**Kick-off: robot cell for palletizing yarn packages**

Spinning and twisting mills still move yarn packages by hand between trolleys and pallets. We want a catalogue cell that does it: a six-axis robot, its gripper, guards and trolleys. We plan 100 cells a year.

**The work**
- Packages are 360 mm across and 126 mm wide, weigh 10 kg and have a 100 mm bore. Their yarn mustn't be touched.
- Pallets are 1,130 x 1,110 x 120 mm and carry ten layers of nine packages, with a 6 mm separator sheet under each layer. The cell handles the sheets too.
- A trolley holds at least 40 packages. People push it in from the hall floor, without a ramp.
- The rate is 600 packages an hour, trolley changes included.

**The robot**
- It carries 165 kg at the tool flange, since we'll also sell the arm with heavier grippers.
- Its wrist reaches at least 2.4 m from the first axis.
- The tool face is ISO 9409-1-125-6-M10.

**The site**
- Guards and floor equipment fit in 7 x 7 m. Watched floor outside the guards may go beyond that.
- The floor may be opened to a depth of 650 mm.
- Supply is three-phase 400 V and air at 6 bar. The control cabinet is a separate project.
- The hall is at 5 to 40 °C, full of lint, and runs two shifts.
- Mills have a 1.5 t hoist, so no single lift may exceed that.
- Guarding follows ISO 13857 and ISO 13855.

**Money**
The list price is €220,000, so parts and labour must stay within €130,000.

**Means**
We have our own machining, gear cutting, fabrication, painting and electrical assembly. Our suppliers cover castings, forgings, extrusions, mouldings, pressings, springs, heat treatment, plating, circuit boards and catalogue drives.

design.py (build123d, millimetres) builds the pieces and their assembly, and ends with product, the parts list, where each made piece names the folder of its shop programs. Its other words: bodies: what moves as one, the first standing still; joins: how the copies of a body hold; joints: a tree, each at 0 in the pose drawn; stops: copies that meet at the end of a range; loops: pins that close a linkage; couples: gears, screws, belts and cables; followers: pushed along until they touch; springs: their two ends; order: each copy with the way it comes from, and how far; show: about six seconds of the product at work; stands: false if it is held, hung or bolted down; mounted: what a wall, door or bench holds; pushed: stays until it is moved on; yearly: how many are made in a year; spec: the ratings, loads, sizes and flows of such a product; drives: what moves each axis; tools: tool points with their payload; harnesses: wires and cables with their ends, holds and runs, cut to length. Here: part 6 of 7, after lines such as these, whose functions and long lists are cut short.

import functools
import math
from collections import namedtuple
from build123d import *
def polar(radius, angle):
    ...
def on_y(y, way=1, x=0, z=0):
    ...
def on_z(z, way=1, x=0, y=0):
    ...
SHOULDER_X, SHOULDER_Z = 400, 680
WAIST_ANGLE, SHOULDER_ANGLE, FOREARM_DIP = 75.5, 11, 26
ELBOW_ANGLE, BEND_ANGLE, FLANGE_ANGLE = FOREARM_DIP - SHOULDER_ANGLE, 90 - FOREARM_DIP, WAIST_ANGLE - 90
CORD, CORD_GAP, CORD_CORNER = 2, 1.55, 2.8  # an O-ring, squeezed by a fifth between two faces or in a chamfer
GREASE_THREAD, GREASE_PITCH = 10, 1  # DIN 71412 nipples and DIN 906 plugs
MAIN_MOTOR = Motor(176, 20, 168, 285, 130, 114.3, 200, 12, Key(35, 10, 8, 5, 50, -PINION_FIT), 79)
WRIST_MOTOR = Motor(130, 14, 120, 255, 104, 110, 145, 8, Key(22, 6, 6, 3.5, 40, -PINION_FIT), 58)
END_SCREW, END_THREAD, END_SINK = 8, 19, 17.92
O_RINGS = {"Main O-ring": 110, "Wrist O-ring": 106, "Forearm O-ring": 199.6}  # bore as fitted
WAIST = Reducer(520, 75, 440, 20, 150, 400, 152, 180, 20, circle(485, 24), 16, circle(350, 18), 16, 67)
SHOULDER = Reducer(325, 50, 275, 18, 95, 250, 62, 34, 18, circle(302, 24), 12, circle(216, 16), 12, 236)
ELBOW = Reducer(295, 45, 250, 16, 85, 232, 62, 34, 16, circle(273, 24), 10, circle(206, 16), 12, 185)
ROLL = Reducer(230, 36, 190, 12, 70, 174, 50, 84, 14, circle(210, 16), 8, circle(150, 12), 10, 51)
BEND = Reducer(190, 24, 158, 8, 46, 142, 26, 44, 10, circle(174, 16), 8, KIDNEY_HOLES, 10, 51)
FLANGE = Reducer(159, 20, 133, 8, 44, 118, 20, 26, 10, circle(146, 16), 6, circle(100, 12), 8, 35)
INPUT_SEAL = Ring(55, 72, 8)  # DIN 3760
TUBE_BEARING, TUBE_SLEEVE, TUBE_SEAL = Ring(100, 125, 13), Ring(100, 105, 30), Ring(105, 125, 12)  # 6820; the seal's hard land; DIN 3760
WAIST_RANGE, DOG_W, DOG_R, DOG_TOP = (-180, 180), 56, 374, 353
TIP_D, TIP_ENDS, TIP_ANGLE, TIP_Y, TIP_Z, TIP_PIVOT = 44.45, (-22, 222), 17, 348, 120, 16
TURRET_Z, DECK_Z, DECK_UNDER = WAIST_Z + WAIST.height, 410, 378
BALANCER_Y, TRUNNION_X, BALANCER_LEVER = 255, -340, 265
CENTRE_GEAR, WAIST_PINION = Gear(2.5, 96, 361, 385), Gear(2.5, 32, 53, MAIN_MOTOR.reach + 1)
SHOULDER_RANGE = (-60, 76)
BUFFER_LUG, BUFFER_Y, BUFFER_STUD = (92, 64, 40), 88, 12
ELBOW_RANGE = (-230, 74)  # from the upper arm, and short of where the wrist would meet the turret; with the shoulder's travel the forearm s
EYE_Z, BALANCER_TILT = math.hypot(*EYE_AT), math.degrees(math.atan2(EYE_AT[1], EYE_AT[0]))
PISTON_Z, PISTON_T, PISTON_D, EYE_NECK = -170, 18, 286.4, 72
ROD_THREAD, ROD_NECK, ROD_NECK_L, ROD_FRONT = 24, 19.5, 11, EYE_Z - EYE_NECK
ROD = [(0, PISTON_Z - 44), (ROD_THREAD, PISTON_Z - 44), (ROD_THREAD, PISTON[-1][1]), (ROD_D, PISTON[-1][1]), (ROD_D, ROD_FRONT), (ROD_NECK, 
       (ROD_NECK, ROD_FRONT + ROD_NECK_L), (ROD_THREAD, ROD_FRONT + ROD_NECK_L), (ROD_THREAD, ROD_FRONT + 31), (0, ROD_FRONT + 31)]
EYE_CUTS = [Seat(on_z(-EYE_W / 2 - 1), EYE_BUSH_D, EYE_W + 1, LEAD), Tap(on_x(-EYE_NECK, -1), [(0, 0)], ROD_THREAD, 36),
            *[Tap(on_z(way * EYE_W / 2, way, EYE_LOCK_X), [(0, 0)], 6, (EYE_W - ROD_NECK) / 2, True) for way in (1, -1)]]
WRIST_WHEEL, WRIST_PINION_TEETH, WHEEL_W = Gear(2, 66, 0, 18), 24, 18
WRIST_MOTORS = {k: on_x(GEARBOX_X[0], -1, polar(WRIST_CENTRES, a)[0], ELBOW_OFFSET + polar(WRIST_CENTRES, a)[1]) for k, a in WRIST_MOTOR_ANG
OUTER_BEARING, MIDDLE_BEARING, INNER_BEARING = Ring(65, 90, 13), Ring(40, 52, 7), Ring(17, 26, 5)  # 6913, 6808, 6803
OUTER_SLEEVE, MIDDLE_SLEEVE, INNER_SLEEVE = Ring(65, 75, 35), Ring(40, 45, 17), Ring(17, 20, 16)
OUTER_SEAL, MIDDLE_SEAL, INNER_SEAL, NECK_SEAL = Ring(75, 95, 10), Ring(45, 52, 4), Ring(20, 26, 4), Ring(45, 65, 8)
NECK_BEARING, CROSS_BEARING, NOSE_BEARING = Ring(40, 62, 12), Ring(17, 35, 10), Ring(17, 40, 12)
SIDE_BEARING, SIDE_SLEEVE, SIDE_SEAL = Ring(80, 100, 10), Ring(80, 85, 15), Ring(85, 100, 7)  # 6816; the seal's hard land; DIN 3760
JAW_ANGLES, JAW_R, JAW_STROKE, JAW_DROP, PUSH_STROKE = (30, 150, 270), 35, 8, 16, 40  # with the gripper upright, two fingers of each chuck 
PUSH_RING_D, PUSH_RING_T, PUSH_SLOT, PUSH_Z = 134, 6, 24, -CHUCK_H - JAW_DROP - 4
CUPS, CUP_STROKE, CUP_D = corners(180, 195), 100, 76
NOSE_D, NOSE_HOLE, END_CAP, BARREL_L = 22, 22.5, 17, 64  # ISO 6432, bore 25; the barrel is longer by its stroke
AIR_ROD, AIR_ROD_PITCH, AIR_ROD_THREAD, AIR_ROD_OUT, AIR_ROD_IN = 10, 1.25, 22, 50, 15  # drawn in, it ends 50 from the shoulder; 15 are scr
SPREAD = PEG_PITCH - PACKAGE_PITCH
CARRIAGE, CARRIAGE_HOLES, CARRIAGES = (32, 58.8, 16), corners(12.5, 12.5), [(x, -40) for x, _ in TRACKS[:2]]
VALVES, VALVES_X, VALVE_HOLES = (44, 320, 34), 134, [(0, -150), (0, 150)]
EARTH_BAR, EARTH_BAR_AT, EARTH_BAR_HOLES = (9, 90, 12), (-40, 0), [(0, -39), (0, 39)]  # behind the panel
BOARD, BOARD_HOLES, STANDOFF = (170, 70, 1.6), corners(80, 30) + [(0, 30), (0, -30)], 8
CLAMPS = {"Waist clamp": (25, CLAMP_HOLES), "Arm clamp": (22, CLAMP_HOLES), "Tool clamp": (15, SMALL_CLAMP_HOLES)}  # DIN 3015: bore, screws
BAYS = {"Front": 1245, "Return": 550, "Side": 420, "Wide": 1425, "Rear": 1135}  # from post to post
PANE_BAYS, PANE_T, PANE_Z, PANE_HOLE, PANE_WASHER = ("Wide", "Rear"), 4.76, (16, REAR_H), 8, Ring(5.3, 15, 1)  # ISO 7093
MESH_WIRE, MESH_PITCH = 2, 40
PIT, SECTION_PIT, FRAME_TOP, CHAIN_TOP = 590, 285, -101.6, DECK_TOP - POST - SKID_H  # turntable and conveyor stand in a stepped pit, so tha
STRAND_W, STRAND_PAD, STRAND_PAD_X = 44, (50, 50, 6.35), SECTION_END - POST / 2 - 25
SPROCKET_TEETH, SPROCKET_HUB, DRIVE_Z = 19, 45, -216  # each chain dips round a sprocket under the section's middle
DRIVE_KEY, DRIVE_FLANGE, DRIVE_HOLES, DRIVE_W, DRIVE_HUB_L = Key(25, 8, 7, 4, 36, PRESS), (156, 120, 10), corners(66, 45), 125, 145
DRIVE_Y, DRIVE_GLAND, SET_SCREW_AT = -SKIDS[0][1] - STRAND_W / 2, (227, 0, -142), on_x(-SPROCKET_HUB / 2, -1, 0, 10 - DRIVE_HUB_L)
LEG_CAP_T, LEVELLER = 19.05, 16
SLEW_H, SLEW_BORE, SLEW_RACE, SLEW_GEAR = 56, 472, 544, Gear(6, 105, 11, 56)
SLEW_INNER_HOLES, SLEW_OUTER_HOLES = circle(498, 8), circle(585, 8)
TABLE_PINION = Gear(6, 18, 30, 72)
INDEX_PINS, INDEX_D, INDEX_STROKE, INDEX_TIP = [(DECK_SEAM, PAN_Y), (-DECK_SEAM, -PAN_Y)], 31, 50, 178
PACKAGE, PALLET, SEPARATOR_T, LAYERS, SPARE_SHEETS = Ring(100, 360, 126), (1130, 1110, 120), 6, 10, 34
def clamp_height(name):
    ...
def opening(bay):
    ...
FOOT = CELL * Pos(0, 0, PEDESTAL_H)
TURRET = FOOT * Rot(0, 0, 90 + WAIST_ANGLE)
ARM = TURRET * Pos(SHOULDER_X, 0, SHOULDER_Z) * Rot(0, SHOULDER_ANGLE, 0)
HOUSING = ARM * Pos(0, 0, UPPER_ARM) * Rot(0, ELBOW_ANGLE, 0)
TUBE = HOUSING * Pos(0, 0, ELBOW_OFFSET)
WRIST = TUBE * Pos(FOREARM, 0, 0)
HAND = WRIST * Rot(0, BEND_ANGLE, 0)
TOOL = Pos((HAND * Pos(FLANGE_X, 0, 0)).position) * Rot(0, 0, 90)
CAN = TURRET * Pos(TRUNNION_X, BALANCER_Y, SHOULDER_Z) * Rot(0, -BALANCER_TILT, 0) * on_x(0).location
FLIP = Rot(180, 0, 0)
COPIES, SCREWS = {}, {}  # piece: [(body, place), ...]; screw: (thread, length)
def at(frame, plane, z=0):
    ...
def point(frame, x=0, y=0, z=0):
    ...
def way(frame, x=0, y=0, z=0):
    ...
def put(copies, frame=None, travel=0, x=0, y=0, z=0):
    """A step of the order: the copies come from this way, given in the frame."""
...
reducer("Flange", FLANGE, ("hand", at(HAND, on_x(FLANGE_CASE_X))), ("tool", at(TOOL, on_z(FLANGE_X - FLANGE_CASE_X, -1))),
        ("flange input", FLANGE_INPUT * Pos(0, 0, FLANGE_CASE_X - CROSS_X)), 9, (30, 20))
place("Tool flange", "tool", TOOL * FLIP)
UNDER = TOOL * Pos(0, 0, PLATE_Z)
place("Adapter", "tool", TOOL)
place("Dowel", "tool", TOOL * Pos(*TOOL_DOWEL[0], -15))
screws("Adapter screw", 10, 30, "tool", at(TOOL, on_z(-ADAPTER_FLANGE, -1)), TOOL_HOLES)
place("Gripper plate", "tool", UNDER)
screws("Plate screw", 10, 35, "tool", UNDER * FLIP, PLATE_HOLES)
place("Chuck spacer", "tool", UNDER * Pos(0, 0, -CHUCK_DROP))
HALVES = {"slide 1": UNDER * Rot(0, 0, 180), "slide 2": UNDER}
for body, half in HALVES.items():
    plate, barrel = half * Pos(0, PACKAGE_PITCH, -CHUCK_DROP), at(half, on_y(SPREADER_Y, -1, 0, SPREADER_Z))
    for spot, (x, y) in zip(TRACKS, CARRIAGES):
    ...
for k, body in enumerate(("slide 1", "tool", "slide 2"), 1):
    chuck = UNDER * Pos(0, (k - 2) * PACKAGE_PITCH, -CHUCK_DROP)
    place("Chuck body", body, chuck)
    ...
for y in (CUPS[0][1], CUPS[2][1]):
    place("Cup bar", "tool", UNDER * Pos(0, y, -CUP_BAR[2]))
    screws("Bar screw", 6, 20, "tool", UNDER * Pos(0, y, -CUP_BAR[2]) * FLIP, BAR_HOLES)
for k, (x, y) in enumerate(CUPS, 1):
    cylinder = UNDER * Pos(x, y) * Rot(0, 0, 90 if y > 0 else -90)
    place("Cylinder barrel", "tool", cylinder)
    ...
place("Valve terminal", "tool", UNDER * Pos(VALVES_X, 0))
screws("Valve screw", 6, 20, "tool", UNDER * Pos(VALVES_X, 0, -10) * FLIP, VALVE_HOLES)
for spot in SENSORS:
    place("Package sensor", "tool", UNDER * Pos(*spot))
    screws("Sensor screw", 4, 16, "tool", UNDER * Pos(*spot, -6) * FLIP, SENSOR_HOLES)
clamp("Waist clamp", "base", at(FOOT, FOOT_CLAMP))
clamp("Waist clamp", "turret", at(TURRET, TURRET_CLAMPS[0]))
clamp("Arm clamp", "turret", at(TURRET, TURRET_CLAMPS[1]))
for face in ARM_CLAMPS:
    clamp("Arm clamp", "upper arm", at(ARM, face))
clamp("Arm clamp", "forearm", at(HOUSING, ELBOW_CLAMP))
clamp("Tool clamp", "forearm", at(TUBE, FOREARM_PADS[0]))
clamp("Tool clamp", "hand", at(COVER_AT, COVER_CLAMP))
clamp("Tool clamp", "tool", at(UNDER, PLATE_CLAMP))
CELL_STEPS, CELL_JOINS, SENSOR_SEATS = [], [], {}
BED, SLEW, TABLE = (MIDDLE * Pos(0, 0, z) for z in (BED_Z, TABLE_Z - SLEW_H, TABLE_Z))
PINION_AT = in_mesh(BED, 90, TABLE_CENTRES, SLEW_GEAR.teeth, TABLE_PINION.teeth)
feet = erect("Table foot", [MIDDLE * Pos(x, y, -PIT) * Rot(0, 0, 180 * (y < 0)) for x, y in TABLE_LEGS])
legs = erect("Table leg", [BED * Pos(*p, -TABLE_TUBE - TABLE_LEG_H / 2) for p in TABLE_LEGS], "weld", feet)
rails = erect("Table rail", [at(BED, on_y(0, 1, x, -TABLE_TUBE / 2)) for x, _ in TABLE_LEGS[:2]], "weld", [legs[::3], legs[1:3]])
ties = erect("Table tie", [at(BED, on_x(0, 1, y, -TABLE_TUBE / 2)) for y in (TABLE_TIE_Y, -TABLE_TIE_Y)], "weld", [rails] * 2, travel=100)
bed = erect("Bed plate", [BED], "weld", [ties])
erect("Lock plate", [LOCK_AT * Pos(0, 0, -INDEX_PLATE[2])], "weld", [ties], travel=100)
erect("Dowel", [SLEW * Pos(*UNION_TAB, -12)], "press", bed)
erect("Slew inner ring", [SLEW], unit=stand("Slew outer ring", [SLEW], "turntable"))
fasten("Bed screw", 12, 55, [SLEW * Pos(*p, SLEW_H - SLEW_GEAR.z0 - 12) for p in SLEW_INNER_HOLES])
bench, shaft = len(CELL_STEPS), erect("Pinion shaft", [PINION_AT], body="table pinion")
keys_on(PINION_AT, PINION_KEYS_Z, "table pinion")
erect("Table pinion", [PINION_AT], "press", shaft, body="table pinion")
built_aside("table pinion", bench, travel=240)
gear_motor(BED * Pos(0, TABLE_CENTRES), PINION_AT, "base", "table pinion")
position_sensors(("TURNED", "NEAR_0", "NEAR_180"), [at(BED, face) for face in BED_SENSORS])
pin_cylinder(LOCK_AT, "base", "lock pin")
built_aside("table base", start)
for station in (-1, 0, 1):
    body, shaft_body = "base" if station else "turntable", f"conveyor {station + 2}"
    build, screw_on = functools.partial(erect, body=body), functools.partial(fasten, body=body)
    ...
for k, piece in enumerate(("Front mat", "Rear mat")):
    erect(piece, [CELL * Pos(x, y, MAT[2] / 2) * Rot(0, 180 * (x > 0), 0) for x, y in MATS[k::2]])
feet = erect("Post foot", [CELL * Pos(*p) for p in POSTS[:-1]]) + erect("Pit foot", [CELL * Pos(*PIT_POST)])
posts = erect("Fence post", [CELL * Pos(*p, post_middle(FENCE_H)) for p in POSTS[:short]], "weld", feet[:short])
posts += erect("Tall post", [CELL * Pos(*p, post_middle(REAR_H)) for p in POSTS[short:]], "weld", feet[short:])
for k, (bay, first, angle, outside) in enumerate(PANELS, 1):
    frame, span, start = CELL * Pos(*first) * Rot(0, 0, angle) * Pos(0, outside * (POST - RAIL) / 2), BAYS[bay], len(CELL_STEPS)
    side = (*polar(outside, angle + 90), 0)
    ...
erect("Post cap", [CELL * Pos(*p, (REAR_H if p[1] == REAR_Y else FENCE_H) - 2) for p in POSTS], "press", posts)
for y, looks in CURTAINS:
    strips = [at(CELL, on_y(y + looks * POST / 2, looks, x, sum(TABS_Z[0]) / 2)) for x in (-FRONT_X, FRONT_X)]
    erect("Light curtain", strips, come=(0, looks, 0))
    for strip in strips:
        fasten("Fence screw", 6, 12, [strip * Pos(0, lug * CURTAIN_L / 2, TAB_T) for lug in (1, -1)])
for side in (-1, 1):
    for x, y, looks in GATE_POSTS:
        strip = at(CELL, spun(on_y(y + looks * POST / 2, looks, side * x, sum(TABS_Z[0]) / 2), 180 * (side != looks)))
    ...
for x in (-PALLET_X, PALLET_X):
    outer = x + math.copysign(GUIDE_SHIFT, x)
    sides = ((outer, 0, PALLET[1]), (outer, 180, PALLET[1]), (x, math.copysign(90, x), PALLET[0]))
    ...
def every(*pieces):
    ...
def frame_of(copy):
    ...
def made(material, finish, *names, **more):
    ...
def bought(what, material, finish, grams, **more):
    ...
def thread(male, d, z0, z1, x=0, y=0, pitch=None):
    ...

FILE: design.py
ORANGE, BLACK, BLUE = "#f0820f paint", "#26262a paint", "#5aaee0 paint"
IRON, CAST_ALUMINIUM, ALUMINIUM = "ductile iron", "aluminium A356", "aluminium 6061-T6"  # the foundry delivers A356 in temper T6
MILD, STRONG, ALLOY, GEAR_STEEL = "mild steel S235", "structural steel S355", "alloy steel 42CrMo4", "case-hardening steel 16MnCr5"
CHUCK = "three-jaw pneumatic gripper actuator, 1000 N, spread by a spring and closed by air, 8 a jaw, with position switch and centre pusher air cylinder, stroke 40"
GUIDE_UNIT = "profile rail and carriage miniature 15, long, 150 long, 6.37 kN"
PIECES = {
    **made(MILD, BLUE, "Floor plate", "Top plate", "Pedestal leg", "Long beam", "Short beam", "Long sill", "Short sill", "Gusset"),
    **made(IRON, BLACK, "Foot"),
    **made(MILD, BLACK, "Connector panel", "Foot lid", "Lid grip", "Belly plate", "Dress bracket"),
    **made("rubber NBR", "black rubber", "Panel gasket", "Lid gasket", "Belly gasket", "Cover gasket"),
    **made(IRON, ORANGE, "Turret", "Upper arm", "Wrist body", "Wrist housing"),
    **made(CAST_ALUMINIUM, ORANGE, "Elbow housing", "Forearm"),
    **made("aluminium 7075-T6", ORANGE, "Wrist cheek"),
    **made(ALUMINIUM, ORANGE, "Gear cover"),
    **made(STRONG, ORANGE, "Balancer can", "Can ring", "Can end", "Can cover", "Can cap", "Trunnion", "Lifting boss"),
    **made(STRONG, "steel", "Cable tube", "Spring plate", "Cross cartridge"),
    **made(ALLOY, ORANGE, "Trunnion pin", "Eye pin"),
    **made(ALLOY, "steel", "Stop pin", "Roll shaft", "Bend shaft", "Flange shaft", "Cross shaft", "Bend stub", "Flange stub", "Bend coupling", "Flange coupling"),
    **made(ALLOY, "chrome", "Balancer rod", threads=[thread(True, ROD_THREAD, ROD[-1][1], ROD[-3][1])]),
    **made(ALLOY, "blackened steel", "Rod eye", threads=[{**thread(False, ROD_THREAD, 0, 0), "from": [-EYE_NECK, 0, 0], "to": [EYE_CUTS[1].depth - EYE_NECK, 0, 0]}]),
    **made(ALLOY, "blackened steel", "Tool flange", "Finger"),
    **made(STRONG, "blackened steel", "Waist stop pin", "Waist keeper", "Wrist keeper"),
    **made("phosphor bronze", "bronze", "Trunnion bush", "Rod bush", "Eye bush"),
    **made("spring steel", "blackened steel", "Outer spring", "Inner spring"),
    **made(GEAR_STEEL, "steel", "Centre gear", "Waist pinion", "Roll wheel", "Bend wheel", "Flange wheel", "Roll pinion", "Bend pinion", "Flange pinion", "Cross gear",
           "Mitre pinion", "Mitre wheel", "Small mitre"),
    **made("aluminium 7075-T6", "aluminium", "Neck cartridge"),
    **made(ALUMINIUM, "aluminium", "Adapter", "Gripper plate", "Cup bar", "Cup holder", "Chuck slide", "Chuck spacer", "Spreader bracket"),
    **made("acetal (POM)", "black plastic", "Push ring"),
    **made("FR4", "green", "Encoder board"),
    **{name: {"bought": f"ISO4762 M{d}x{length}", "finish": "blackened steel"} for name, (d, length) in SCREWS.items()},  # class 12.9, set with threadlocker
    "Foot dowel": {"bought": "ISO2338 16x50"},
    "Dowel": {"bought": "ISO2338 10x24"},
    "Washer": {"bought": "ISO7089 M6"},
    "Forearm washer": {"bought": "ISO7089 M10"},
    "Foot washer": {"bought": "ISO7089 M20"},
    "Stop pivot": {"bought": "ISO2338 16x80"},
    "Keeper screw": {"bought": "ISO10642 M8x20", "finish": "blackened steel"},
    "Eye set screw": {"bought": "ISO4026 M6x12"},  # set with threadlocker
    "Cheek dowel": bought("hardened dowel pin ISO 8734 10 x 40", "bearing steel 100Cr6", "steel", 24),
    "Big shim": bought("shim ring DIN 988 40 x 50 x 0.5", "steel", "steel", 2.8),
    "Small shim": bought("shim ring DIN 988 17 x 24 x 0.5", "steel", "steel", 0.9),
    "Socket nut": {"bought": "ISO10511 M4"},
    "Jam nut": {"bought": "ISO4035 M10x1.25"},
    "Earth lock washer": bought("serrated lock washer DIN 6798 A 6.4", "spring steel", "zinc steel", 0.4),
    "Carrier washer": bought("hardened washer ISO 7092, 13 x 20 x 2", "steel", "blackened steel", 3),
    "Grease plug": bought("taper screw plug DIN 906 M10 x 1", "steel", "zinc steel", 4, threads=[thread(True, GREASE_THREAD, 0, -8, pitch=GREASE_PITCH)]),
    **{name: bought(f"O-ring {int(bore)} x {CORD}, NBR 70", "rubber NBR", "black rubber", round(bore / 80, 1)) for name, bore in O_RINGS.items()},
    "Guide rail": bought(GUIDE_UNIT, "bearing steel 100Cr6", "steel", 159),
    "Guide carriage": bought(GUIDE_UNIT, "bearing steel 100Cr6", "steel", 92, threads=[thread(False, 3, CARRIAGE[2], CARRIAGE[2] - 4, *spot) for spot in CARRIAGE_HOLES]),
    "Rod nut": bought("prevailing-torque nut ISO 7042 M24, class 10", "steel", "zinc steel", 120, threads=[thread(False, 24, 0, 22)]),
    "Cylinder nut": bought("nose nut M22 x 1.5", "steel", "zinc steel", 25, threads=[thread(False, 22, 0, 10, pitch=1.5)]),
    "Bulkhead nut": bought("lock nut M16 x 1.5", "brass", "nickel", 5, threads=[thread(False, 16, 0, 4, pitch=1.5)]),
    "Standoff": bought("hexagon standoff M3 x 8, tapped through", "brass", "nickel", 1.2, threads=[thread(False, 3, 0, STANDOFF)]),
    "Key": bought("parallel key DIN 6885 A 6 x 6 x 16", "steel", "steel", 4),
    "Input key": bought("parallel key DIN 6885 A 6 x 6 x 12", "steel", "steel", 3),
    "Small key": bought("parallel key DIN 6885 A 5 x 5 x 12", "steel", "steel", 2),
    "Grease nipple": bought("grease nipple DIN 71412 A M10 x 1", "steel", "zinc steel", 7, threads=[thread(True, GREASE_THREAD, 0, -5.5, pitch=GREASE_PITCH)]),
    "Stop buffer": bought("polyurethane stop buffer 63 x 40, 95 Shore A, with M12 stud", "rubber", "black rubber", 230, threads=[thread(True, BUFFER_STUD, 0, -16)]),
    "Core plug": bought("ribbed hole plug 80", "LDPE", "black plastic", 25),
    "Rod wiper": bought("press-in rod wiper seal 50.8 x 60.33 x 4.76, NBR", "rubber NBR", "black rubber", 9),
    "Guide band": bought("piston guide strip ISO 10766 9.7 x 2.5, bronze-filled PTFE, 890 long", "PTFE", "#7a5c3c plastic", 65),
    "Panel socket": bought("heavy-duty bulkhead socket, size 16 B, with gasket and a frame of four crimp modules: three of 6 contacts 16 A 500 V, "
                           "one of 12 contacts 10 A 250 V; two leading earth contacts on the frame", "aluminium", "dark grey paint", 260),
    "Signal socket": bought("heavy-duty bulkhead socket, size 16 B, with gasket, 40 contacts and earth, 10 A 250 V, coded", "aluminium", "dark grey paint", 220),
    "Earth bar": bought("earth terminal bar 9 x 12 x 90, 7 ways for 1 to 10 mm2, with clamp screws", "brass", "nickel", 80,
                        threads=[thread(False, 4, 0, EARTH_BAR[2], *spot) for spot in EARTH_BAR_HOLES]),
    "Air inlet": bought("bulkhead push-in fitting for 8 mm hose", "brass", "nickel", 45, threads=[thread(True, 16, 0, -14, pitch=1.5)]),
    "Bus socket": bought("M12 panel feed-through, 5 pins", "brass", "nickel", 25, threads=[thread(True, 16, 0, -14, pitch=1.5)]),
    "Chuck body": bought(CHUCK, "aluminium", "aluminium", 1250),
    "Chuck jaw": bought(CHUCK, "steel", "blackened steel", 150, threads=[thread(False, 8, -JAW_DROP, 14 - JAW_DROP, JAW_R)]),
    "Chuck pusher": bought(CHUCK, "steel", "chrome", 110, threads=[thread(False, 6, PUSH_Z, PUSH_Z + 14)]),
    "Finger pad": bought("nitrile rubber sleeve 15 x 21 x 50", "rubber NBR", "black rubber", 10),
    "Suction cup": bought("vacuum suction cup 76 mm, nitrile, M10 male, 150 N", "rubber NBR", "black rubber", 70, threads=[thread(True, 10, 0, 10)]),
    "Valve terminal": bought("fieldbus valve terminal 24 V 8 W: six valves with check valves, ejector, vacuum and pressure switch, 8 inputs", "aluminium", "#d8d48a plastic", 900),
    "Package sensor": bought("diffuse light sensor 24 V 0.5 W, 400 mm, with lead", "ABS", "black plastic", 25),
    **{name: bought(f"split cable clamp DIN 3015, bore {bore}", "PP", "black plastic", 1.5 * bore) for name, (bore, _) in CLAMPS.items()},
}
for name, stroke, grams in (("Cylinder", CUP_STROKE, (213, 137)), ("Spreader", SPREAD, (188, 105))):
    what, tip = f"round air cylinder ISO 6432 25 x {stroke}, magnetic piston, 295 N at 6 bar", -END_CAP - AIR_ROD_OUT - stroke
    PIECES[f"{name} barrel"] = bought(what, "stainless steel 304", "aluminium", grams[0], threads=[thread(True, NOSE_D, 0, -22, pitch=1.5)])
    PIECES[f"{name} rod"] = bought(what, "stainless steel", "chrome", grams[1], threads=[thread(True, AIR_ROD, tip + AIR_ROD_THREAD, tip, pitch=AIR_ROD_PITCH)])
for name, s, rubber in (("Tube", TUBE_SEAL, "NBR"), ("Input", INPUT_SEAL, "FKM"), ("Side", SIDE_SEAL, "NBR"), ("Outer", OUTER_SEAL, "FKM"), ("Middle", MIDDLE_SEAL, "FKM"),
                        ("Inner", INNER_SEAL, "FKM"), ("Neck", NECK_SEAL, "FKM")):
    PIECES[f"{name} seal"] = bought(f"rotary shaft seal {s.bore} x {s.d} x {s.width}, type A, {rubber}", f"rubber {rubber}", "black rubber", round(s.d * s.width / 25))
for name, s in (("Tube", TUBE_SLEEVE), ("Side", SIDE_SLEEVE), ("Outer", OUTER_SLEEVE), ("Middle", MIDDLE_SLEEVE), ("Inner", INNER_SLEEVE)):
    PIECES[f"{name} sleeve"] = bought(f"hardened, plunge-ground shaft sleeve {s.bore} x {s.d} x {s.width}", "bearing steel 100Cr6", "steel", round((s.d ** 2 - s.bore ** 2) * s.width / 165))
for name, number, b, grams in (("Tube", 6820, TUBE_BEARING, 310), ("Outer", "6913-2RS", OUTER_BEARING, 210), ("Middle", "6808-2RS", MIDDLE_BEARING, 33),
                               ("Inner", "6803-2RS", INNER_BEARING, 8), ("Neck", 6908, NECK_BEARING, 112), ("Nose", 6203, NOSE_BEARING, 65), ("Cross", "6003-2RS", CROSS_BEARING, 39),
                               ("Side", 6816, SIDE_BEARING, 150)):
    for ring in ("inner", "outer"):
        PIECES[f"{name} bearing {ring} ring"] = bought(f"deep-groove ball bearing {number} C3, {b.bore} x {b.d} x {b.width}", "bearing steel 100Cr6", "steel", grams / 2)
for size, what, grams in (("Main", "AC servo motor 400 V 5 kW, 24 N m at 2000 rpm, 4500 at most, 11 A", (15500, 5500, 2400, 600)),
                          ("Wrist", "AC servo motor 400 V 2.5 kW, 8 N m at 3000 rpm, 4500 at most, 5.5 A", (6000, 2200, 1000, 400))):
    for part, g, finish in zip(("stator", "rotor", "brake", "encoder"), grams, (BLACK, "steel", "steel", "#38383c plastic")):
        PIECES[f"{size} motor {part}"] = bought(what + ", with 24 V spring brake and absolute encoder", "steel", finish, g)
for size, m in (("Main", MAIN_MOTOR), ("Wrist", WRIST_MOTOR)):
    PIECES[f"{size} motor rotor"]["threads"] = [thread(False, END_SCREW, m.reach, m.reach - END_THREAD)]
for name, r, torque, kg in (("Waist", WAIST, 4900, 154), ("Shoulder", SHOULDER, 4900, 52), ("Elbow", ELBOW, 3700, 40), ("Roll", ROLL, 980, 17), ("Bend", BEND, 980, 9),
                            ("Flange", FLANGE, 490, 6)):
    what = f"cycloidal reducer {r.d} mm, {torque} N m, ratio {r.ratio}, with angular-contact main bearings"
    holes = [thread(False, r.out_screw, r.height, r.height - 2 * r.out_screw, x, y) for x, y in r.out_holes]
    PIECES[f"{name} reducer case"] = bought(what, "steel", ORANGE if name in ("Elbow", "Roll", "Bend") else "blackened steel", 340 * kg)
    PIECES[f"{name} reducer carrier"] = bought(what, "steel", "steel", 630 * kg, threads=holes)
    PIECES[f"{name} reducer input"] = bought(what, "steel", "steel", 30 * kg)
    PIECES[f"{name} reducer seal"] = bought(what, "rubber FKM", "#5a2a22 rubber", r.carrier // 5)
    PIECES[f"{name} reducer O-ring"] = bought(what, "rubber NBR", "black rubber", r.pilot // 80)


def joined(how, *pairs):
    return [[a, b, how] for a, b in pairs]


def hinge(name, on, moves, frame, limits=None, pose=0):
    joint = {"name": name, "type": "hinge", "on": on, "moves": moves, "at": point(frame), "axis": way(frame, z=1)}
    return {**joint, "range": [limits[0] - pose, limits[1] - pose]} if limits else joint


def slide(name, on, frame, axis, limits):
    return {"name": name, "type": "slide", "on": on, "moves": name, "at": point(frame), "axis": axis, "range": limits}


def geared(follows, drive, ratio, *between, **more):
    return {"follows": follows, "drive": drive, "ratio": ratio, "between": list(between), **more}


def along(copies, travel, sense=1):
    """The copies come in along their own z."""
    return put(copies, frame_of(copies if isinstance(copies, str) else copies[0]), travel, z=sense)

def screwed(name, first=0, count=None):
    return along(every(name)[first:first + count if count else None], SCREWS[name][1] + 5)


def swung_in(name, travel):
    """Screws round the forearm come in from the side, then along their own axis."""
    return [{"put": [copy], "path": [way(frame_of(copy), z=travel), way(LINE, *tuple((LINE.inverse() * frame_of(copy)).position)[:2])]} for copy in every(name)]


def rings(name, k=1):
    return [f"{name} bearing inner ring-{k}", f"{name} bearing outer ring-{k}"]


def reducer_parts(name):
    """Shoulder and elbow get their input gear with the motor."""
    return [f"{name} reducer {part}-1" for part in ("case", "carrier", "seal", "O-ring", "input")[:4 if name in ("Shoulder", "Elbow") else 5]]


def motor_parts(size, k):
    return [f"{size} motor {part}-{k}" for part in ("stator", "rotor", "brake", "encoder")]


def main_motor(name, k):
    """Seal and O-ring, then the motor with its input gear, which passes through the seal."""
    unit = group(f"{name.lower()} motor", put(motor_parts("Main", k)), along(f"{name} reducer input-1", 80, -1), screwed("Draw bolt", k - 2, 1))
    return [along(f"Input seal-{k - 1}", 30, -1), along(f"Main O-ring-{k}", 10, -1), unit, put("@" + unit["group"], frame_of(f"Main motor stator-{k}"), 210, z=-1),
            screwed("Main motor screw", 4 * k - 4, 4)]


def keyed(key):
    return put(key, frame_of(key), 10, x=1)


def cross_drive(k):
    """A cross shaft with its mitre gear and two bearings in their cartridge, built on the bench."""
    return group(f"cross drive {k}", put(f"Cross cartridge-{k}"), along(rings("Cross", 2 * k - 1), 20, -1), along(rings("Cross", 2 * k), 20),
                 along(f"Cross shaft-{k}", 90, -1), along(f"Small shim-{k + 1}", 20, -1), keyed(f"Small key-{2 * k + 1}"), keyed(f"Small key-{2 * k + 2}"),
                 along(f"Small mitre-{k + 1}", 30, -1))


def chuck_slide(k):
    """Rails, slide and spreading cylinder of one outer chuck."""
    guides = [along([f"Guide rail-{n}", f"Guide carriage-{n}"], 10) for n in (2 * k - 1, 2 * k)]
    rail_screws = every("Rail screw")[8 * k - 8:8 * k]
    covered, aside = rail_screws[2::4], {f"Guide carriage-{n}": way(HALVES[f"slide {k}"], y=SPREAD) for n in (2 * k - 1, 2 * k)}
    return [*guides, along([copy for copy in rail_screws if copy not in covered], 15), {**along(covered, 15), "aside": aside},
            put(f"Spreader bracket-{k}", UNDER, 10, z=-1), screwed("Spreader screw", 2 * k - 2, 2),
            along([f"Spreader barrel-{k}", f"Spreader rod-{k}"], 55), along(f"Cylinder nut-{k}", 50), along(f"Jam nut-{k}", 25, -1),
            put(f"Chuck slide-{k}", HALVES[f"slide {k}"], 20, y=1), screwed("Carriage screw", 8 * k - 8, 8)]


def clamped(name, k):
    return [along(f"{name}-{k}", 20), screwed(name + " screw", 2 * k - 2, 2)]


BEAMS = ["Long beam-1", "Short beam-1", "Long beam-2", "Short beam-2"]
BEARING_SEATS = [  # bearing, copy, shaft, housing
    ("Tube", 1, "Cable tube-1", "Waist reducer input-1"), ("Middle", 1, "Bend shaft-1", "Roll shaft-1"), ("Side", 1, "Wrist body-1", "Wrist housing-1"),
    ("Inner", 1, "Flange shaft-1", "Bend shaft-1"), ("Inner", 2, "Flange stub-1", "Bend stub-1"), ("Nose", 1, "Flange stub-1", None),
    ("Outer", 1, "Roll shaft-1", "Forearm-1"), ("Neck", 1, "Bend stub-1", "Neck cartridge-1"),
    ("Outer", 2, "Roll shaft-1", None), ("Neck", 2, "Bend stub-1", None),  # these two float in their aluminium housings
    *[("Cross", k + 1, f"Cross shaft-{k // 2 + 1}", f"Cross cartridge-{k // 2 + 1}") for k in range(4)]]
# Liquid gasket round the screw holes seals each reducer carrier's face, and isn't drawn
JOINS = [
    *joined("weld",  # MAG fillet welds
            *[(copy, "Floor plate-1") for copy in every("Pedestal leg", "Long sill", "Short sill", "Gusset")],
            *[(f"Gusset-{k + 1}", f"Pedestal leg-{k // 2 + 1}") for k in range(8)],
            *[(beam, f"Pedestal leg-{(k + step) % 4 + 1}") for k, beam in enumerate(BEAMS) for step in (2, 3)],
            *[(beam, "Top plate-1") for beam in BEAMS], ("Lid grip-1", "Foot lid-1"),
            *[(copy, "Balancer can-1") for copy in every("Can ring", "Can end", "Trunnion", "Lifting boss")]),
    *joined("press",
            ("Cable tube-1", "Foot-1"), ("Tube seal-1", "Turret-1"), ("Input seal-1", "Turret-1"), ("Input seal-2", "Elbow housing-1"), ("Side seal-1", "Wrist housing-1"),
            ("Foot dowel-1", "Top plate-1"), ("Foot dowel-2", "Top plate-1"), ("Cheek dowel-1", "Wrist housing-1"), ("Cheek dowel-2", "Wrist housing-1"), ("Dowel-1", "Adapter-1"),
            ("Outer seal-1", "Forearm-1"), ("Outer seal-2", "Forearm-1"), ("Middle seal-1", "Roll shaft-1"), ("Inner seal-1", "Bend shaft-1"), ("Inner seal-2", "Bend stub-1"),
            ("Neck seal-1", "Neck cartridge-1"), ("Tube sleeve-1", "Cable tube-1"), ("Side sleeve-1", "Wrist body-1"), ("Outer sleeve-1", "Roll shaft-1"),
            ("Middle sleeve-1", "Bend shaft-1"), ("Middle sleeve-2", "Bend stub-1"), ("Inner sleeve-1", "Flange shaft-1"), ("Inner sleeve-2", "Flange stub-1"),
            ("Stop pivot-1", "Foot-1"), ("Core plug-1", "Belly plate-1"),
            *[(copy, "Upper arm-1") for copy in every("Core plug", "Stop pin")[1:]],
            ("Trunnion bush-1", "Trunnion-1"), ("Trunnion bush-2", "Trunnion-2"), ("Rod bush-1", "Can cap-1"), ("Rod wiper-1", "Rod bush-1"), ("Eye bush-1", "Rod eye-1"),
            ("Centre gear-1", "Waist reducer input-1"),
            *[(f"{axis} wheel-1", f"{axis} shaft-1") for axis in ("Roll", "Bend", "Flange")],
            ("Roll reducer input-1", "Roll shaft-1"), ("Mitre pinion-1", "Bend stub-1"), ("Mitre wheel-1", "Bend reducer input-1"),
            *zip(every("Small mitre"), ("Flange stub-1", "Cross shaft-1", "Cross shaft-2", "Flange reducer input-1")),
            *zip(every("Cross gear"), every("Cross shaft")),
            ("Neck cartridge-1", "Wrist body-1"), ("Nose bearing outer ring-1", "Mitre pinion-1"),
            *[(rings(name, k)[0], shaft) for name, k, shaft, _ in BEARING_SEATS]),
    *joined("glue", *zip(every("Finger pad"), every("Finger"))),
    *joined("glue",  # retaining compound
            *[(rings(name, k)[1], housing) for name, k, _, housing in BEARING_SEATS if housing],
            ("Cross cartridge-1", "Wrist body-1"), ("Cross cartridge-2", "Wrist housing-1"), ("Bend coupling-1", "Bend shaft-1"), ("Flange coupling-1", "Flange shaft-1")),
]

ACROSS = on_y(0).location
# The ranges are the controller's; waist, shoulder and elbow meet their stops about a degree beyond
CHUCK_BODIES = [body for body, _ in COPIES["Chuck body"]]
JAWS = [f"jaw {k}{letter}" for k in (1, 2, 3) for letter in "abc"]
ROD_STROKE = [math.dist((SHOULDER_X - TRUNNION_X, 0), polar(BALANCER_LEVER, angle)) - EYE_Z for angle in (0, SHOULDER_RANGE[1])]
JOINTS = [
    hinge("waist", "base", "turret", at(FOOT, on_z(TURRET_Z)), WAIST_RANGE, WAIST_ANGLE),
    hinge("shoulder", "turret", "upper arm", ARM * ACROSS, SHOULDER_RANGE, SHOULDER_ANGLE),
    hinge("elbow", "upper arm", "forearm", HOUSING * ACROSS, ELBOW_RANGE, ELBOW_ANGLE),
    hinge("roll", "forearm", "wrist", ROLL_AT, (-360, 360)),
    hinge("bend", "wrist", "hand", WRIST * ACROSS, (-125, 125), BEND_ANGLE),
    hinge("flange", "hand", "tool", TOOL * FLIP, (-360, 360), FLANGE_ANGLE),
    hinge("balancer", "turret", "balancer", SIDES[0]),
    hinge("waist stop", "base", "waist stop", TIP_AT * ACROSS, (-TIP_ANGLE, TIP_ANGLE), TIP_ANGLE),  # it lies where the dog left it
    slide("balancer rod", "balancer", CAN, way(CAN, z=1), [math.floor(ROD_STROKE[0]), math.ceil(ROD_STROKE[1])]),
    *[hinge(body, on, body, frame_of(copy)) for body, on, copy in (
        ("centre gear", "turret", "Centre gear-1"), ("waist rotor", "turret", "Main motor rotor-1"),
        ("shoulder rotor", "upper arm", "Main motor rotor-2"),  # it runs in its stator on the turret; its turns are counted from the reducer's case
        ("elbow rotor", "forearm", "Main motor rotor-3"), ("roll rotor", "forearm", "Wrist motor rotor-1"), ("bend rotor", "forearm", "Wrist motor rotor-2"),
        ("flange rotor", "forearm", "Wrist motor rotor-3"), ("roll shaft", "forearm", "Roll wheel-1"), ("bend shaft", "forearm", "Bend wheel-1"),
        ("flange shaft", "forearm", "Flange wheel-1"), ("bend input", "wrist", "Mitre wheel-1"),
        ("first cross shaft", "hand", "Cross shaft-1"),  # it runs in the wrist body; its turns are counted from the hand
        ("second cross shaft", "hand", "Cross shaft-2"), ("flange input", "hand", "Small mitre-4"))],
    *[slide(body, "tool", frame_of(copy), way(frame_of(copy), y=1), [0, SPREAD]) for body, copy in zip(HALVES, every("Chuck slide"))],
    *[slide(JAWS[k], CHUCK_BODIES[k // 3], frame_of(copy), way(frame_of(copy), x=1), [0, JAW_STROKE]) for k, copy in enumerate(every("Chuck jaw"))],
    *[slide(f"pusher {k}", body, frame_of(f"Chuck pusher-{k}"), [0, 0, -1], [0, PUSH_STROKE]) for k, body in enumerate(CHUCK_BODIES, 1)],
    *[slide(f"cup {k}", "tool", frame_of(f"Cylinder rod-{k}"), [0, 0, 1], [0, CUP_STROKE]) for k in (1, 2, 3, 4)],
]
SPUR = WRIST_WHEEL.teeth / WRIST_PINION_TEETH
COUPLES = [
    geared("centre gear", "waist", WAIST.ratio, "Waist reducer input-1", "Waist reducer carrier-1", unit=True),
    geared("waist rotor", "centre gear", CENTRE_GEAR.teeth / WAIST_PINION.teeth, "Waist pinion-1", "Centre gear-1"),
    geared("shoulder rotor", "shoulder", -SHOULDER.ratio, "Shoulder reducer input-1", "Shoulder reducer carrier-1", unit=True),
    geared("elbow rotor", "elbow", ELBOW.ratio, "Elbow reducer input-1", "Elbow reducer carrier-1", unit=True),
    geared("roll shaft", "roll", ROLL.ratio, "Roll reducer input-1", "Roll reducer carrier-1", unit=True),
    geared("bend input", "bend", BEND.ratio, "Bend reducer input-1", "Bend reducer carrier-1", unit=True),
    geared("bend shaft", "bend input", 1, "Mitre pinion-1", "Mitre wheel-1"),
    geared("flange input", "flange", FLANGE.ratio, "Flange reducer input-1", "Flange reducer carrier-1", unit=True),
    geared("second cross shaft", "flange input", -1, "Small mitre-3", "Small mitre-4"),
    geared("first cross shaft", "second cross shaft", -1, "Cross gear-1", "Cross gear-2"),
    geared("flange shaft", "first cross shaft", 1, "Small mitre-1", "Small mitre-2"),
    *[geared(f"{axis} rotor", f"{axis} shaft", -SPUR, f"{axis.title()} pinion-1", f"{axis.title()} wheel-1") for axis in WRIST_MOTORS],
]
DRIVES = [
    *[{"joint": joint, "by": motor_parts(size, k)[:2], "rated": rated, "peak": 2.5 * rated, "speed": speed, "brake": True, **more} for joint, size, k, rated, speed, more in (
        ("waist", "Main", 1, 4000, 110, {}), ("shoulder", "Main", 2, 4900, 110, {}), ("elbow", "Main", 3, 3700, 110, {}), ("roll", "Wrist", 1, 950, 150, {}),
        ("bend", "Wrist", 2, 950, 150, {"with": "roll"}), ("flange", "Wrist", 3, 490, 220, {"with": "bend"}))],
    *[{"joint": body, "by": [f"Spreader barrel-{k}", f"Spreader rod-{k}"], "rated": 200, "peak": 295, "speed": 200} for k, body in enumerate(HALVES, 1)],
    *[{"joint": jaw, "by": [f"Chuck body-{k // 3 + 1}", f"Chuck jaw-{k + 1}"], "rated": 330, "peak": 330, "speed": 50} for k, jaw in enumerate(JAWS)],
    *[{"joint": f"pusher {k}", "by": [f"Chuck body-{k}", f"Chuck pusher-{k}"], "rated": 200, "peak": 260, "speed": 200} for k in (1, 2, 3)],
    *[{"joint": f"cup {k}", "by": [f"Cylinder barrel-{k}", f"Cylinder rod-{k}"], "rated": 200, "peak": 295, "speed": 300} for k in (1, 2, 3, 4)],
]

WORLD = Pos()
ORDER = [
    put("Floor plate-1"),
    *[put(every(piece), WORLD, 400, z=1) for piece in ("Pedestal leg", "Long sill", "Short sill", "Gusset", "Long beam", "Short beam", "Top plate", "Foot dowel")],
    group("waist reducer", put(reducer_parts("Waist")), along("Centre gear-1", 50), along(rings("Tube"), 30)),
    group("foot", put("Foot-1"), along("Cable tube-1", 200), along("Grease plug-1", 12), along(every("Earth lock washer"), 10), screwed("Earth screw"),
          *clamped("Waist clamp", 1), along("Waist stop pin-1", 140), along("Stop pivot-1", 85)),
    group("waist", put("Turret-1"), put("@waist reducer", WORLD, 100, z=-1), screwed("Waist case screw"), put("@foot", WORLD, 280, z=-1),
          screwed("Waist carrier screw"), {"put": ["Tube sleeve-1"], "path": [[0, 0, 80], way(TURRET, y=-450)]}, along("Tube seal-1", 30, -1),
          along("Belly gasket-1", 15, -1), along("Belly plate-1", 15, -1), screwed("Belly screw"), along("Core plug-1", 25)),
    put("@waist", WORLD, 60, z=1), along(every("Foot washer"), 10), screwed("Foot bolt"), *clamped("Waist clamp", 2),
    along("Main O-ring-1", 10, -1), group("waist motor", put(motor_parts("Main", 1)), along("Waist pinion-1", 80), along("Waist keeper-1", 10), along("Keeper screw-1", 25)),
    put("@waist motor", WORLD, 100, z=1), screwed("Main motor screw", 0, 4),
    along("Stop buffer-1", 20), along("Stop buffer-2", 20),
    group("upper arm", put("Upper arm-1"), along("Stop pin-1", 45), along(every("Core plug")[1:], 20), along(reducer_parts("Shoulder"), 60), screwed("Shoulder case screw"),
          along(reducer_parts("Elbow"), 60), screwed("Elbow case screw")),
    put("@upper arm", ARM, 200, y=1), screwed("Shoulder carrier screw"), *main_motor("Shoulder", 2),
    group("elbow", put("Elbow housing-1"), along("Stop buffer-3", 20), along("Stop buffer-4", 20)),
    put("@elbow", ARM, 80, y=-1), along(every("Carrier washer")[:len(ELBOW.out_holes)], 25), screwed("Elbow carrier screw"), *main_motor("Elbow", 3),

    group("stubs", put("Bend stub-1"), along(rings("Neck", 1), 40, -1), along("Neck cartridge-1", 200, -1), along(rings("Neck", 2), 120), along("Middle sleeve-2", 110),
          along("Neck seal-1", 110), along("Big shim-1", 30, -1), keyed("Key-4"), along("Mitre pinion-1", 30, -1), along(rings("Nose"), 30, -1), along("Flange stub-1", 240),
          along(rings("Inner", 2), 70), along("Inner sleeve-2", 60), along("Inner seal-2", 60), along("Small shim-1", 20, -1), keyed("Small key-2"), along("Small mitre-1", 30, -1)),
    cross_drive(1), cross_drive(2),
    group("bend reducer", put(reducer_parts("Bend")), along("Big shim-2", 20, -1), keyed("Input key-1"), along("Mitre wheel-1", 30, -1)),
    group("flange reducer", put(reducer_parts("Flange")), along("Small shim-4", 20, -1), keyed("Small key-7"), along("Small mitre-4", 30, -1)),
    group("hand", put("Wrist housing-1"), along("Side seal-1", 60), along(rings("Side"), 50, -1), put("@cross drive 2", HAND, 130, y=-1), put("@flange reducer", HAND, 70, x=1),
          screwed("Flange case screw"), along("Tool flange-1", 20), screwed("Flange carrier screw")),
    group("wrist", put("Wrist body-1"), along("Side sleeve-1", 30), put("@stubs", WRIST, 260, x=-1), put("@cross drive 1", WRIST, 100, y=-1),
          put("@bend reducer", WRIST, 60, y=1), screwed("Bend case screw"), put("@hand", WRIST, 260, y=-1), along("Cross gear-1", 40), along("Cross gear-2", 40),
          along(every("Cheek dowel"), 25), along("Wrist cheek-1", 30), screwed("Bend carrier screw"), along(every("Carrier washer")[len(ELBOW.out_holes):], 20), screwed("Cheek screw"),
          along("Cover gasket-1", 10), along("Gear cover-1", 10), screwed("Gear cover screw")),
    *[group(f"{axis.lower()} shaft", put(f"{axis} shaft-1"), along(f"{axis} coupling-1", 30)) for axis in ("Bend", "Flange")],
    group("forearm", put("Forearm-1"), along(rings("Outer", 1), 30, -1), along("Roll shaft-1", 560), along(rings("Outer", 2), 100), along("Outer seal-2", 90), keyed("Key-2"),
          along(reducer_parts("Roll"), 90), screwed("Roll case screw"), along("Outer sleeve-1", 60), along("Outer seal-1", 60), keyed("Key-1"), along("Roll wheel-1", 30, -1),
          put("@bend shaft", LINE, 660, z=1), along(rings("Middle"), 50, -1), along("Middle sleeve-1", 40), along("Middle seal-1", 40), keyed("Key-3"), along("Bend wheel-1", 30, -1),
          put("@flange shaft", LINE, 740, z=1), along(rings("Inner", 1), 50, -1), along("Inner sleeve-1", 40), along("Inner seal-1", 40), keyed("Small key-1"),
          along("Flange wheel-1", 30, -1)),
    along("Forearm O-ring-1", 10), put("@forearm", TUBE, 120, x=1), *swung_in("Forearm washer", 5), *swung_in("Forearm screw", 60),
    put("@wrist", WRIST, 80, x=1), *swung_in("Roll carrier screw", 92),  # the wrist comes on and off whole, at this one ring of screws
    *[step for k, axis in enumerate(WRIST_MOTORS, 1) for step in (
        along(f"Wrist O-ring-{k}", 10, -1),
        group(f"{axis} motor", put(motor_parts("Wrist", k)), along(f"{axis.title()} pinion-1", 60), along(f"Wrist keeper-{k}", 45), along(f"Keeper screw-{k + 1}", 60)),
        put(f"@{axis} motor", TUBE, 110, x=-1), screwed("Wrist motor screw", 4 * k - 4, 4))],
    group("can", put("Balancer can-1"), along("Can ring-1", 40), along("Can end-1", 20, -1), *[along(copy, 40) for copy in every("Trunnion", "Lifting boss", "Trunnion bush")]),
    group("cap", put("Can cap-1"), along("Rod bush-1", 70), along("Rod wiper-1", 10)),
    group("piston", put("Spring plate-1"), {"put": ["Guide band-1"], "in_place": "wound"}),  # the strip comes off a roll, and is laid round its groove
    group("spring pack", put("Rod eye-1"), along("Eye bush-1", 60), along("Balancer rod-1", 40, -1), along("Eye set screw-1", 20), along("Eye set screw-2", 20),
          put("@cap", CAN, 620, z=-1), along("Inner spring-1", 620, -1), along("Outer spring-1", 620, -1), put("@piston", CAN, 70, z=-1), along("Rod nut-1", 40)),
    group("balancer", put("@can"), put("@spring pack", CAN, 570, z=1), screwed("Cap screw"), along("Can cover-1", 10, -1), screwed("Can cover screw")),
    {"put": ["@balancer"], "path": [way(CAN, z=-110), [0, 0, 400]]},
    along("Trunnion pin-1", 70), along("Trunnion pin-2", 70), screwed("Trunnion screw", 0, 4), screwed("Trunnion screw", 4, 4), along("Eye pin-1", 130), screwed("Eye pin screw"),
    *[along(copy, 12) for copy in every("Grease plug", "Grease nipple")[1:]],
    group("adapter", put("Adapter-1"), along("Dowel-1", 20)), put("@adapter", WORLD, 20, z=-1), screwed("Adapter screw"),
    along("Gripper plate-1", 10, -1), screwed("Plate screw"), along(every("Cup bar"), 10, -1), screwed("Bar screw"),
    *chuck_slide(1), *chuck_slide(2), along("Chuck spacer-1", 10, -1),
    *[put([f"Chuck body-{k}", f"Chuck pusher-{k}", *every("Chuck jaw")[3 * k - 3:3 * k]], WORLD, 10, z=-1) for k in (1, 2, 3)], screwed("Chuck screw"), screwed("Spacer screw"),
    along(every("Finger"), 15, -1), along(every("Finger pad"), 65, -1), along(every("Push ring"), 90, -1), along(every("Washer"), 90), screwed("Push ring screw"),
    *[along([f"Cylinder barrel-{k}", f"Cylinder rod-{k}"], 160) for k in (1, 2, 3, 4)],
    along(every("Cylinder nut")[2:], 150), along(every("Jam nut")[2:], 25, -1), along(every("Cup holder"), 20, -1), along(every("Suction cup"), 15, -1),
    along("Valve terminal-1", 10, -1), screwed("Valve screw"), along(every("Package sensor"), 10, -1), screwed("Sensor screw"),
    *[step for name in ("Arm clamp", "Tool clamp") for k in range(len(COPIES[name])) for step in clamped(name, k + 1)],
    along("Dress bracket-1", 10), screwed("Bracket screw", 0, 2), along("Dress bracket-2", 10), screwed("Bracket screw", 2, 2),
    group("panel", put("Connector panel-1"), along(every("Panel socket", "Signal socket", "Air inlet", "Bus socket"), 20), along("Earth bar-1", 10), screwed("Socket screw"),
          along(every("Socket nut", "Bulkhead nut"), 20)),
    group("lid", put("Foot lid-1"), put("Lid grip-1", WORLD, 10, z=1), along(every("Standoff screw"), 10), along(every("Standoff"), 10, -1), along("Encoder board-1", 10),
          screwed("Board screw")),
    along("Lid gasket-1", 10), put("@lid", WORLD, 40, z=1), screwed("Lid screw"),
    along("Panel gasket-1", 10), put("@panel", PANEL_FRONT, 40, z=1), screwed("Panel screw"),
]

OLIVE, GREY, NAVY = "#6f7058 paint", "#8c8884 paint", "#34348c paint"
STRAND = "chain conveyor strand 1950 with centre drive unit: padded 10B roller chain, guide, idlers, and sprocket of 19 teeth in ball bearings"
GEAR_MOTOR = "helical-bevel gear motor 400 V 0.37 kW, 26 rpm, 125 N m, with hollow shaft, flange and spring brake"
SLEW_BEARING = "four-point slewing bearing 472 x 642 x 56, outer gear module 6, 105 teeth"
UNION = "rotary union for air with slip ring unit, 4 rings 400 V 5 A and 8 rings 24 V"
INDEX_UNIT = "locating-pin air cylinder 50 x 50, spring return, 1100 N at 6 bar, with position switch"
PIECES.update({
    **made(MILD, OLIVE, "Fence post", "Tall post", "Post foot", "Pit foot", "Fence stile", "Tall stile", "Panel tab", *[f"{bay} rail" for bay in BAYS],
           *[f"{bay} kick plate" for bay in BAYS if bay not in PANE_BAYS]),
    **made("PC", "clear", *[f"{bay} pane" for bay in PANE_BAYS]),
    **made(MILD, GREY, "Deck beam", "Deck bar", "Deck sheet", "End sheet", "Deck spine", "Index socket", "Index slot", "Corner plate", "Castor spacer", "Castor plate",
           "Swivel plate", "Skid", "Upright", "Peg", "Top rail"),
    **made(MILD, "#b4b2c0 paint", "Hoop half", "Runway", "Castor guide", "Cable duct", "Table foot", "Table leg", "Table rail", "Table tie", "Bed plate", "Table stool", "Table plate",
           "Lock plate", "Pallet guide"),
    **made(MILD, NAVY, "Conveyor beam", "Conveyor bar", "Conveyor leg", "Leg cap", "Conveyor pan", "Strand pad", "Index plate"),
    **made("steel C45", "steel", "Line shaft", "Pinion shaft"),
    **made(GEAR_STEEL, "steel", "Table pinion"),
    **{f"{bay} mesh": bought(f"welded wire mesh {MESH_PITCH} x {MESH_PITCH} x {MESH_WIRE}, {opening(span):.0f} wide", MILD, BLACK, round((1.3 if bay in PANE_BAYS else 0.9) * opening(span)))
       for bay, span in BAYS.items()},
    "Post cap": bought("ribbed tube plug for 50.8 square tube", "LDPE", "black plastic", 12),  # its ribs are drawn squeezed
    "Leveller nut": {"bought": "ISO4035 M16"},
    "Front mat": bought("safety mat 2040 x 620, cut to suit, four-wire, 24 V, with lead", "PVC", "#c4c4c4 plastic", 10000),
    "Rear mat": bought("safety mat 2040 x 620, cut to suit, four-wire, 24 V, with lead", "PVC", "#c4c4c4 plastic", 10000),
    "Light curtain": bought("safety light curtain, sender or receiver, type 4, 1370 high, 30 mm resolution, 24 V 5 W, with lead", "aluminium", OLIVE, 1500),
    "Muted curtain": bought("safety light curtain with four-sensor muting, sender or receiver, type 4, 1370 high, 30 mm resolution, 24 V 5 W, with swivel brackets and lead",
                            "aluminium", OLIVE, 1500),
    "Floor scanner": bought("safety laser scanner, type 3, protective field 5.5 m, 70 mm resolution, 24 V 7 W, with bracket and lead", "aluminium", BLACK, 1400),
    "Pane washer": bought("large or penny washer ISO7093 M5, 15 x 1, zinc steel", "steel", "zinc steel", 1.2),
    "Levelling foot": bought("levelling foot 100 with anchor holes, M16 x 90", "steel", "blackened steel", 550, threads=[thread(True, LEVELLER, 22, 110)]),
    "Chain strand": bought(STRAND, "aluminium", NAVY, 12000, threads=[
        *[thread(False, 8, FRAME_TOP, FRAME_TOP + 18, x) for x in (STRAND_PAD_X, -STRAND_PAD_X)],
        *[{**thread(False, 8, 0, 0), "from": [x, -STRAND_W / 2, DRIVE_Z + z], "to": [x, 18 - STRAND_W / 2, DRIVE_Z + z]} for x, z in DRIVE_HOLES]]),
    "Conveyor chain": bought(STRAND, "steel", "#8a4a1c plastic", 4800),
    "Strand sprocket": bought(STRAND, "steel", "steel", 730),
    "Conveyor drive": bought(GEAR_MOTOR, "aluminium", BLACK, 14000),
    "Drive hub": bought(GEAR_MOTOR, "steel", "steel", 2000, threads=[{**thread(False, 8, 0, 0), "from": list(SET_SCREW_AT.origin), "to": list(SET_SCREW_AT.offset(-10).origin)}]),
    "Drive key": bought("parallel key DIN 6885 A 8 x 7 x 36", "steel", "steel", 15),
    "Set screw": {"bought": "ISO4026 M8x10"},
    "Slew inner ring": bought(SLEW_BEARING, "steel", "steel", 18000),
    "Slew outer ring": bought(SLEW_BEARING, "steel", "steel", 26000, threads=[thread(False, 12, SLEW_H, SLEW_H - 22, *spot) for spot in SLEW_OUTER_HOLES]),
    "Union rotor": bought(UNION, "aluminium", "aluminium", 1100),
    "Union stator": bought(UNION, "aluminium", "aluminium", 1000),
    "Lock bush": bought("hardened slotted locating bush with head, 31.1 x 35.1, 48 x 22", "bearing steel 100Cr6", "steel", 180),
    "Index cylinder": bought(INDEX_UNIT, "aluminium", "aluminium", 950),
    "Index pin": bought(INDEX_UNIT, "steel", "chrome", 750),
    "Position sensor": bought("laser light sensor 24 V 0.5 W, 400 mm, background suppressed, with M8 plug", "ABS", "black plastic", 25),
    "Castor": bought("plate castor 160, 400 kg", MILD, GREY, 2400),
    "Pallet": bought("wooden pallet 1130 x 1110", "pine", "#6b4a3a paint", 22000, prop=True),
    "Package": bought("yarn package 360 x 126 on its core", "card", "#565a72 paint", 10000, prop=True),
    "Package layer": bought("separator sheet with nine yarn packages", "card", "#565a72 paint", 92000, prop=True),
    "Separator": bought("separator sheet 1130 x 1110", "card", "#5c5642 paint", 2000, prop=True),

    "Sheet stack": bought("stack of separator sheets", "card", "#5c5642 paint", 2000 * SPARE_SHEETS, prop=True),
})
CHAIN_DRIVES = list(enumerate(COPIES["Line shaft"], 2))
JOINTS += [
    hinge("turntable", "base", "turntable", TABLE, (-180, 180)) | {"after": {"lock pin": -INDEX_STROKE}},
    hinge("table pinion", "base", "table pinion", PINION_AT),
    *[hinge(body, COPIES["Conveyor drive"][k - 1][0], body, frame) for k, (body, frame) in CHAIN_DRIVES],
    *[slide(body, on, frame, [0, 0, 1], [-INDEX_STROKE, 0]) for (body, frame), (on, _) in zip(COPIES["Index pin"], COPIES["Index cylinder"])],
]
COUPLES.append(geared("table pinion", "turntable", -SLEW_GEAR.teeth / TABLE_PINION.teeth, "Table pinion-1", "Slew outer ring-1"))
DRIVES += [
    {"joint": "turntable", "by": ["Conveyor drive-1", "Drive hub-1"], "rated": 690, "peak": 1200, "speed": 26, "brake": True},
    *[{"joint": body, "by": [f"Conveyor drive-{k}", f"Drive hub-{k}"], "rated": 125, "peak": 220, "speed": 156, "brake": True} for k, (body, _) in CHAIN_DRIVES],
    *[{"joint": body, "by": [f"Index cylinder-{k}", f"Index pin-{k}"], "rated": 900, "peak": 1100, "speed": 100} for k, (body, _) in enumerate(COPIES["Index pin"], 1)],
]
JOINS += CELL_JOINS
ORDER += CELL_STEPS
# Floor plate, guides and all feet are anchored, by bolts that belong to the building; mats and pallets only lie on the floor
MOUNTED = every("Floor plate", "Post foot", "Pit foot", "Front mat", "Rear mat", "Levelling foot", "Table foot", "Pallet guide", "Pallet")

# ------------------------------------------------------------------ wiring
# The controller stands in a cabinet of its own. It holds the fuses; its stop buttons, the safety mats, light curtains and scanners cut all drives and drop the brakes.
#   under the floor 400 V 1.1 A from one inverter a gear motor, and 24 V for its brake; 24 V for position sensors, mats, light curtains and scanners, whose two channels
#                   go to the safety controller; switched air for the index and lock pins. What the turntable carries passes its rotary union
#   power socket    400 V from one servo drive a motor: 11 A (28 A peak) for axes 1 to 3, 5.5 A (14 A peak) for 4 to 6; 24 V 1 A from each brake output;
#                   three modules of 16 A 500 V each take the phases of one main and one wrist motor, and the fourth takes the brakes. The frame's two
#                   leading earth contacts go to the foot's own screw and to the earth bar, where each motor's earth has a clamp of its own
#   signal socket   5 V 0.7 A and six RS-485 pairs, through the encoder board, whose 3.6 V cell keeps the turn counts. Each screen's drain wire has a pin
#                   at both ends; the board joins them all to the controller's screen and to the foot
#   bus socket      24 V 0.5 A and CAN for the valve terminal, which feeds and reads three chuck switches and three package sensors
#   air inlet       6 bar for the valve terminal: a valve for each chuck, one each for pushers, spreaders and cup cylinders, and the cups' ejector
def end(copy, by, frame, at, out, **more):
    return {"on": copy, "by": by, "at": point(frame, *at), "out": way(frame, *out), **more}


def earth_ways(side, y, **more):
    return end("Earth bar-1", "ferrule", frame_of("Earth bar-1"), (side * EARTH_BAR[0] / 2, y, EARTH_BAR[2] / 2), (side, 0, 0), **more)


def held(copy):
    return {"by": copy, "at": point(frame_of(copy), z=clamp_height(copy.rpartition("-")[0]) / 2), "along": way(frame_of(copy), y=1)}


def led(frame, *spots):
    return [point(frame, *spot) for spot in spots]


def sleeved(start, length, spots, finish):
    return {"via": [start, length, *spots, finish], "cover": "sleeve"}


def cable(kind, d, start, finish, nets=(), pins=(), colours=(), amps=(), far_pins=range(1, 16)):
    cores = [[net, str(pin), str(far), colour, load] for net, pin, far, colour, load in zip(nets, pins, far_pins, colours, amps)]
    return {"kind": kind, "d": d, "from": start, "to": finish, **({"cores": cores} if cores else {})}


DIN_47100 = ["white", "brown", "green", "yellow", "grey", "pink", "blue", "red", "black", "violet", "grey-pink", "red-blue", "white-green", "brown-green"]
MOTOR_CORES = {"U": "brown", "V": "black", "W": "grey", "PE": "green-yellow", "BRAKE+": "red", "BRAKE-": "blue"}
CAN_PINS, DRAIN = {"+24V": 2, "0V": 3, "CAN_H": 4, "CAN_L": 5, "CAN_SCREEN": 1}, ["bare"]  # CiA 303
INWARD, OUTWARD, DOWN = (-1, 0, 0), (1, 0, 0), (0, 0, -1)
VALVES_IN, VALVES_OUT, PORT_Z = VALVES_X - VALVES[0] / 2, VALVES_X + VALVES[0] / 2, -22
MODULE_WAYS, BRAKE_PINS, FRAME_EARTHS = 6, range(19, 31), (31, 32)  # the power socket's contacts are counted on from module to module
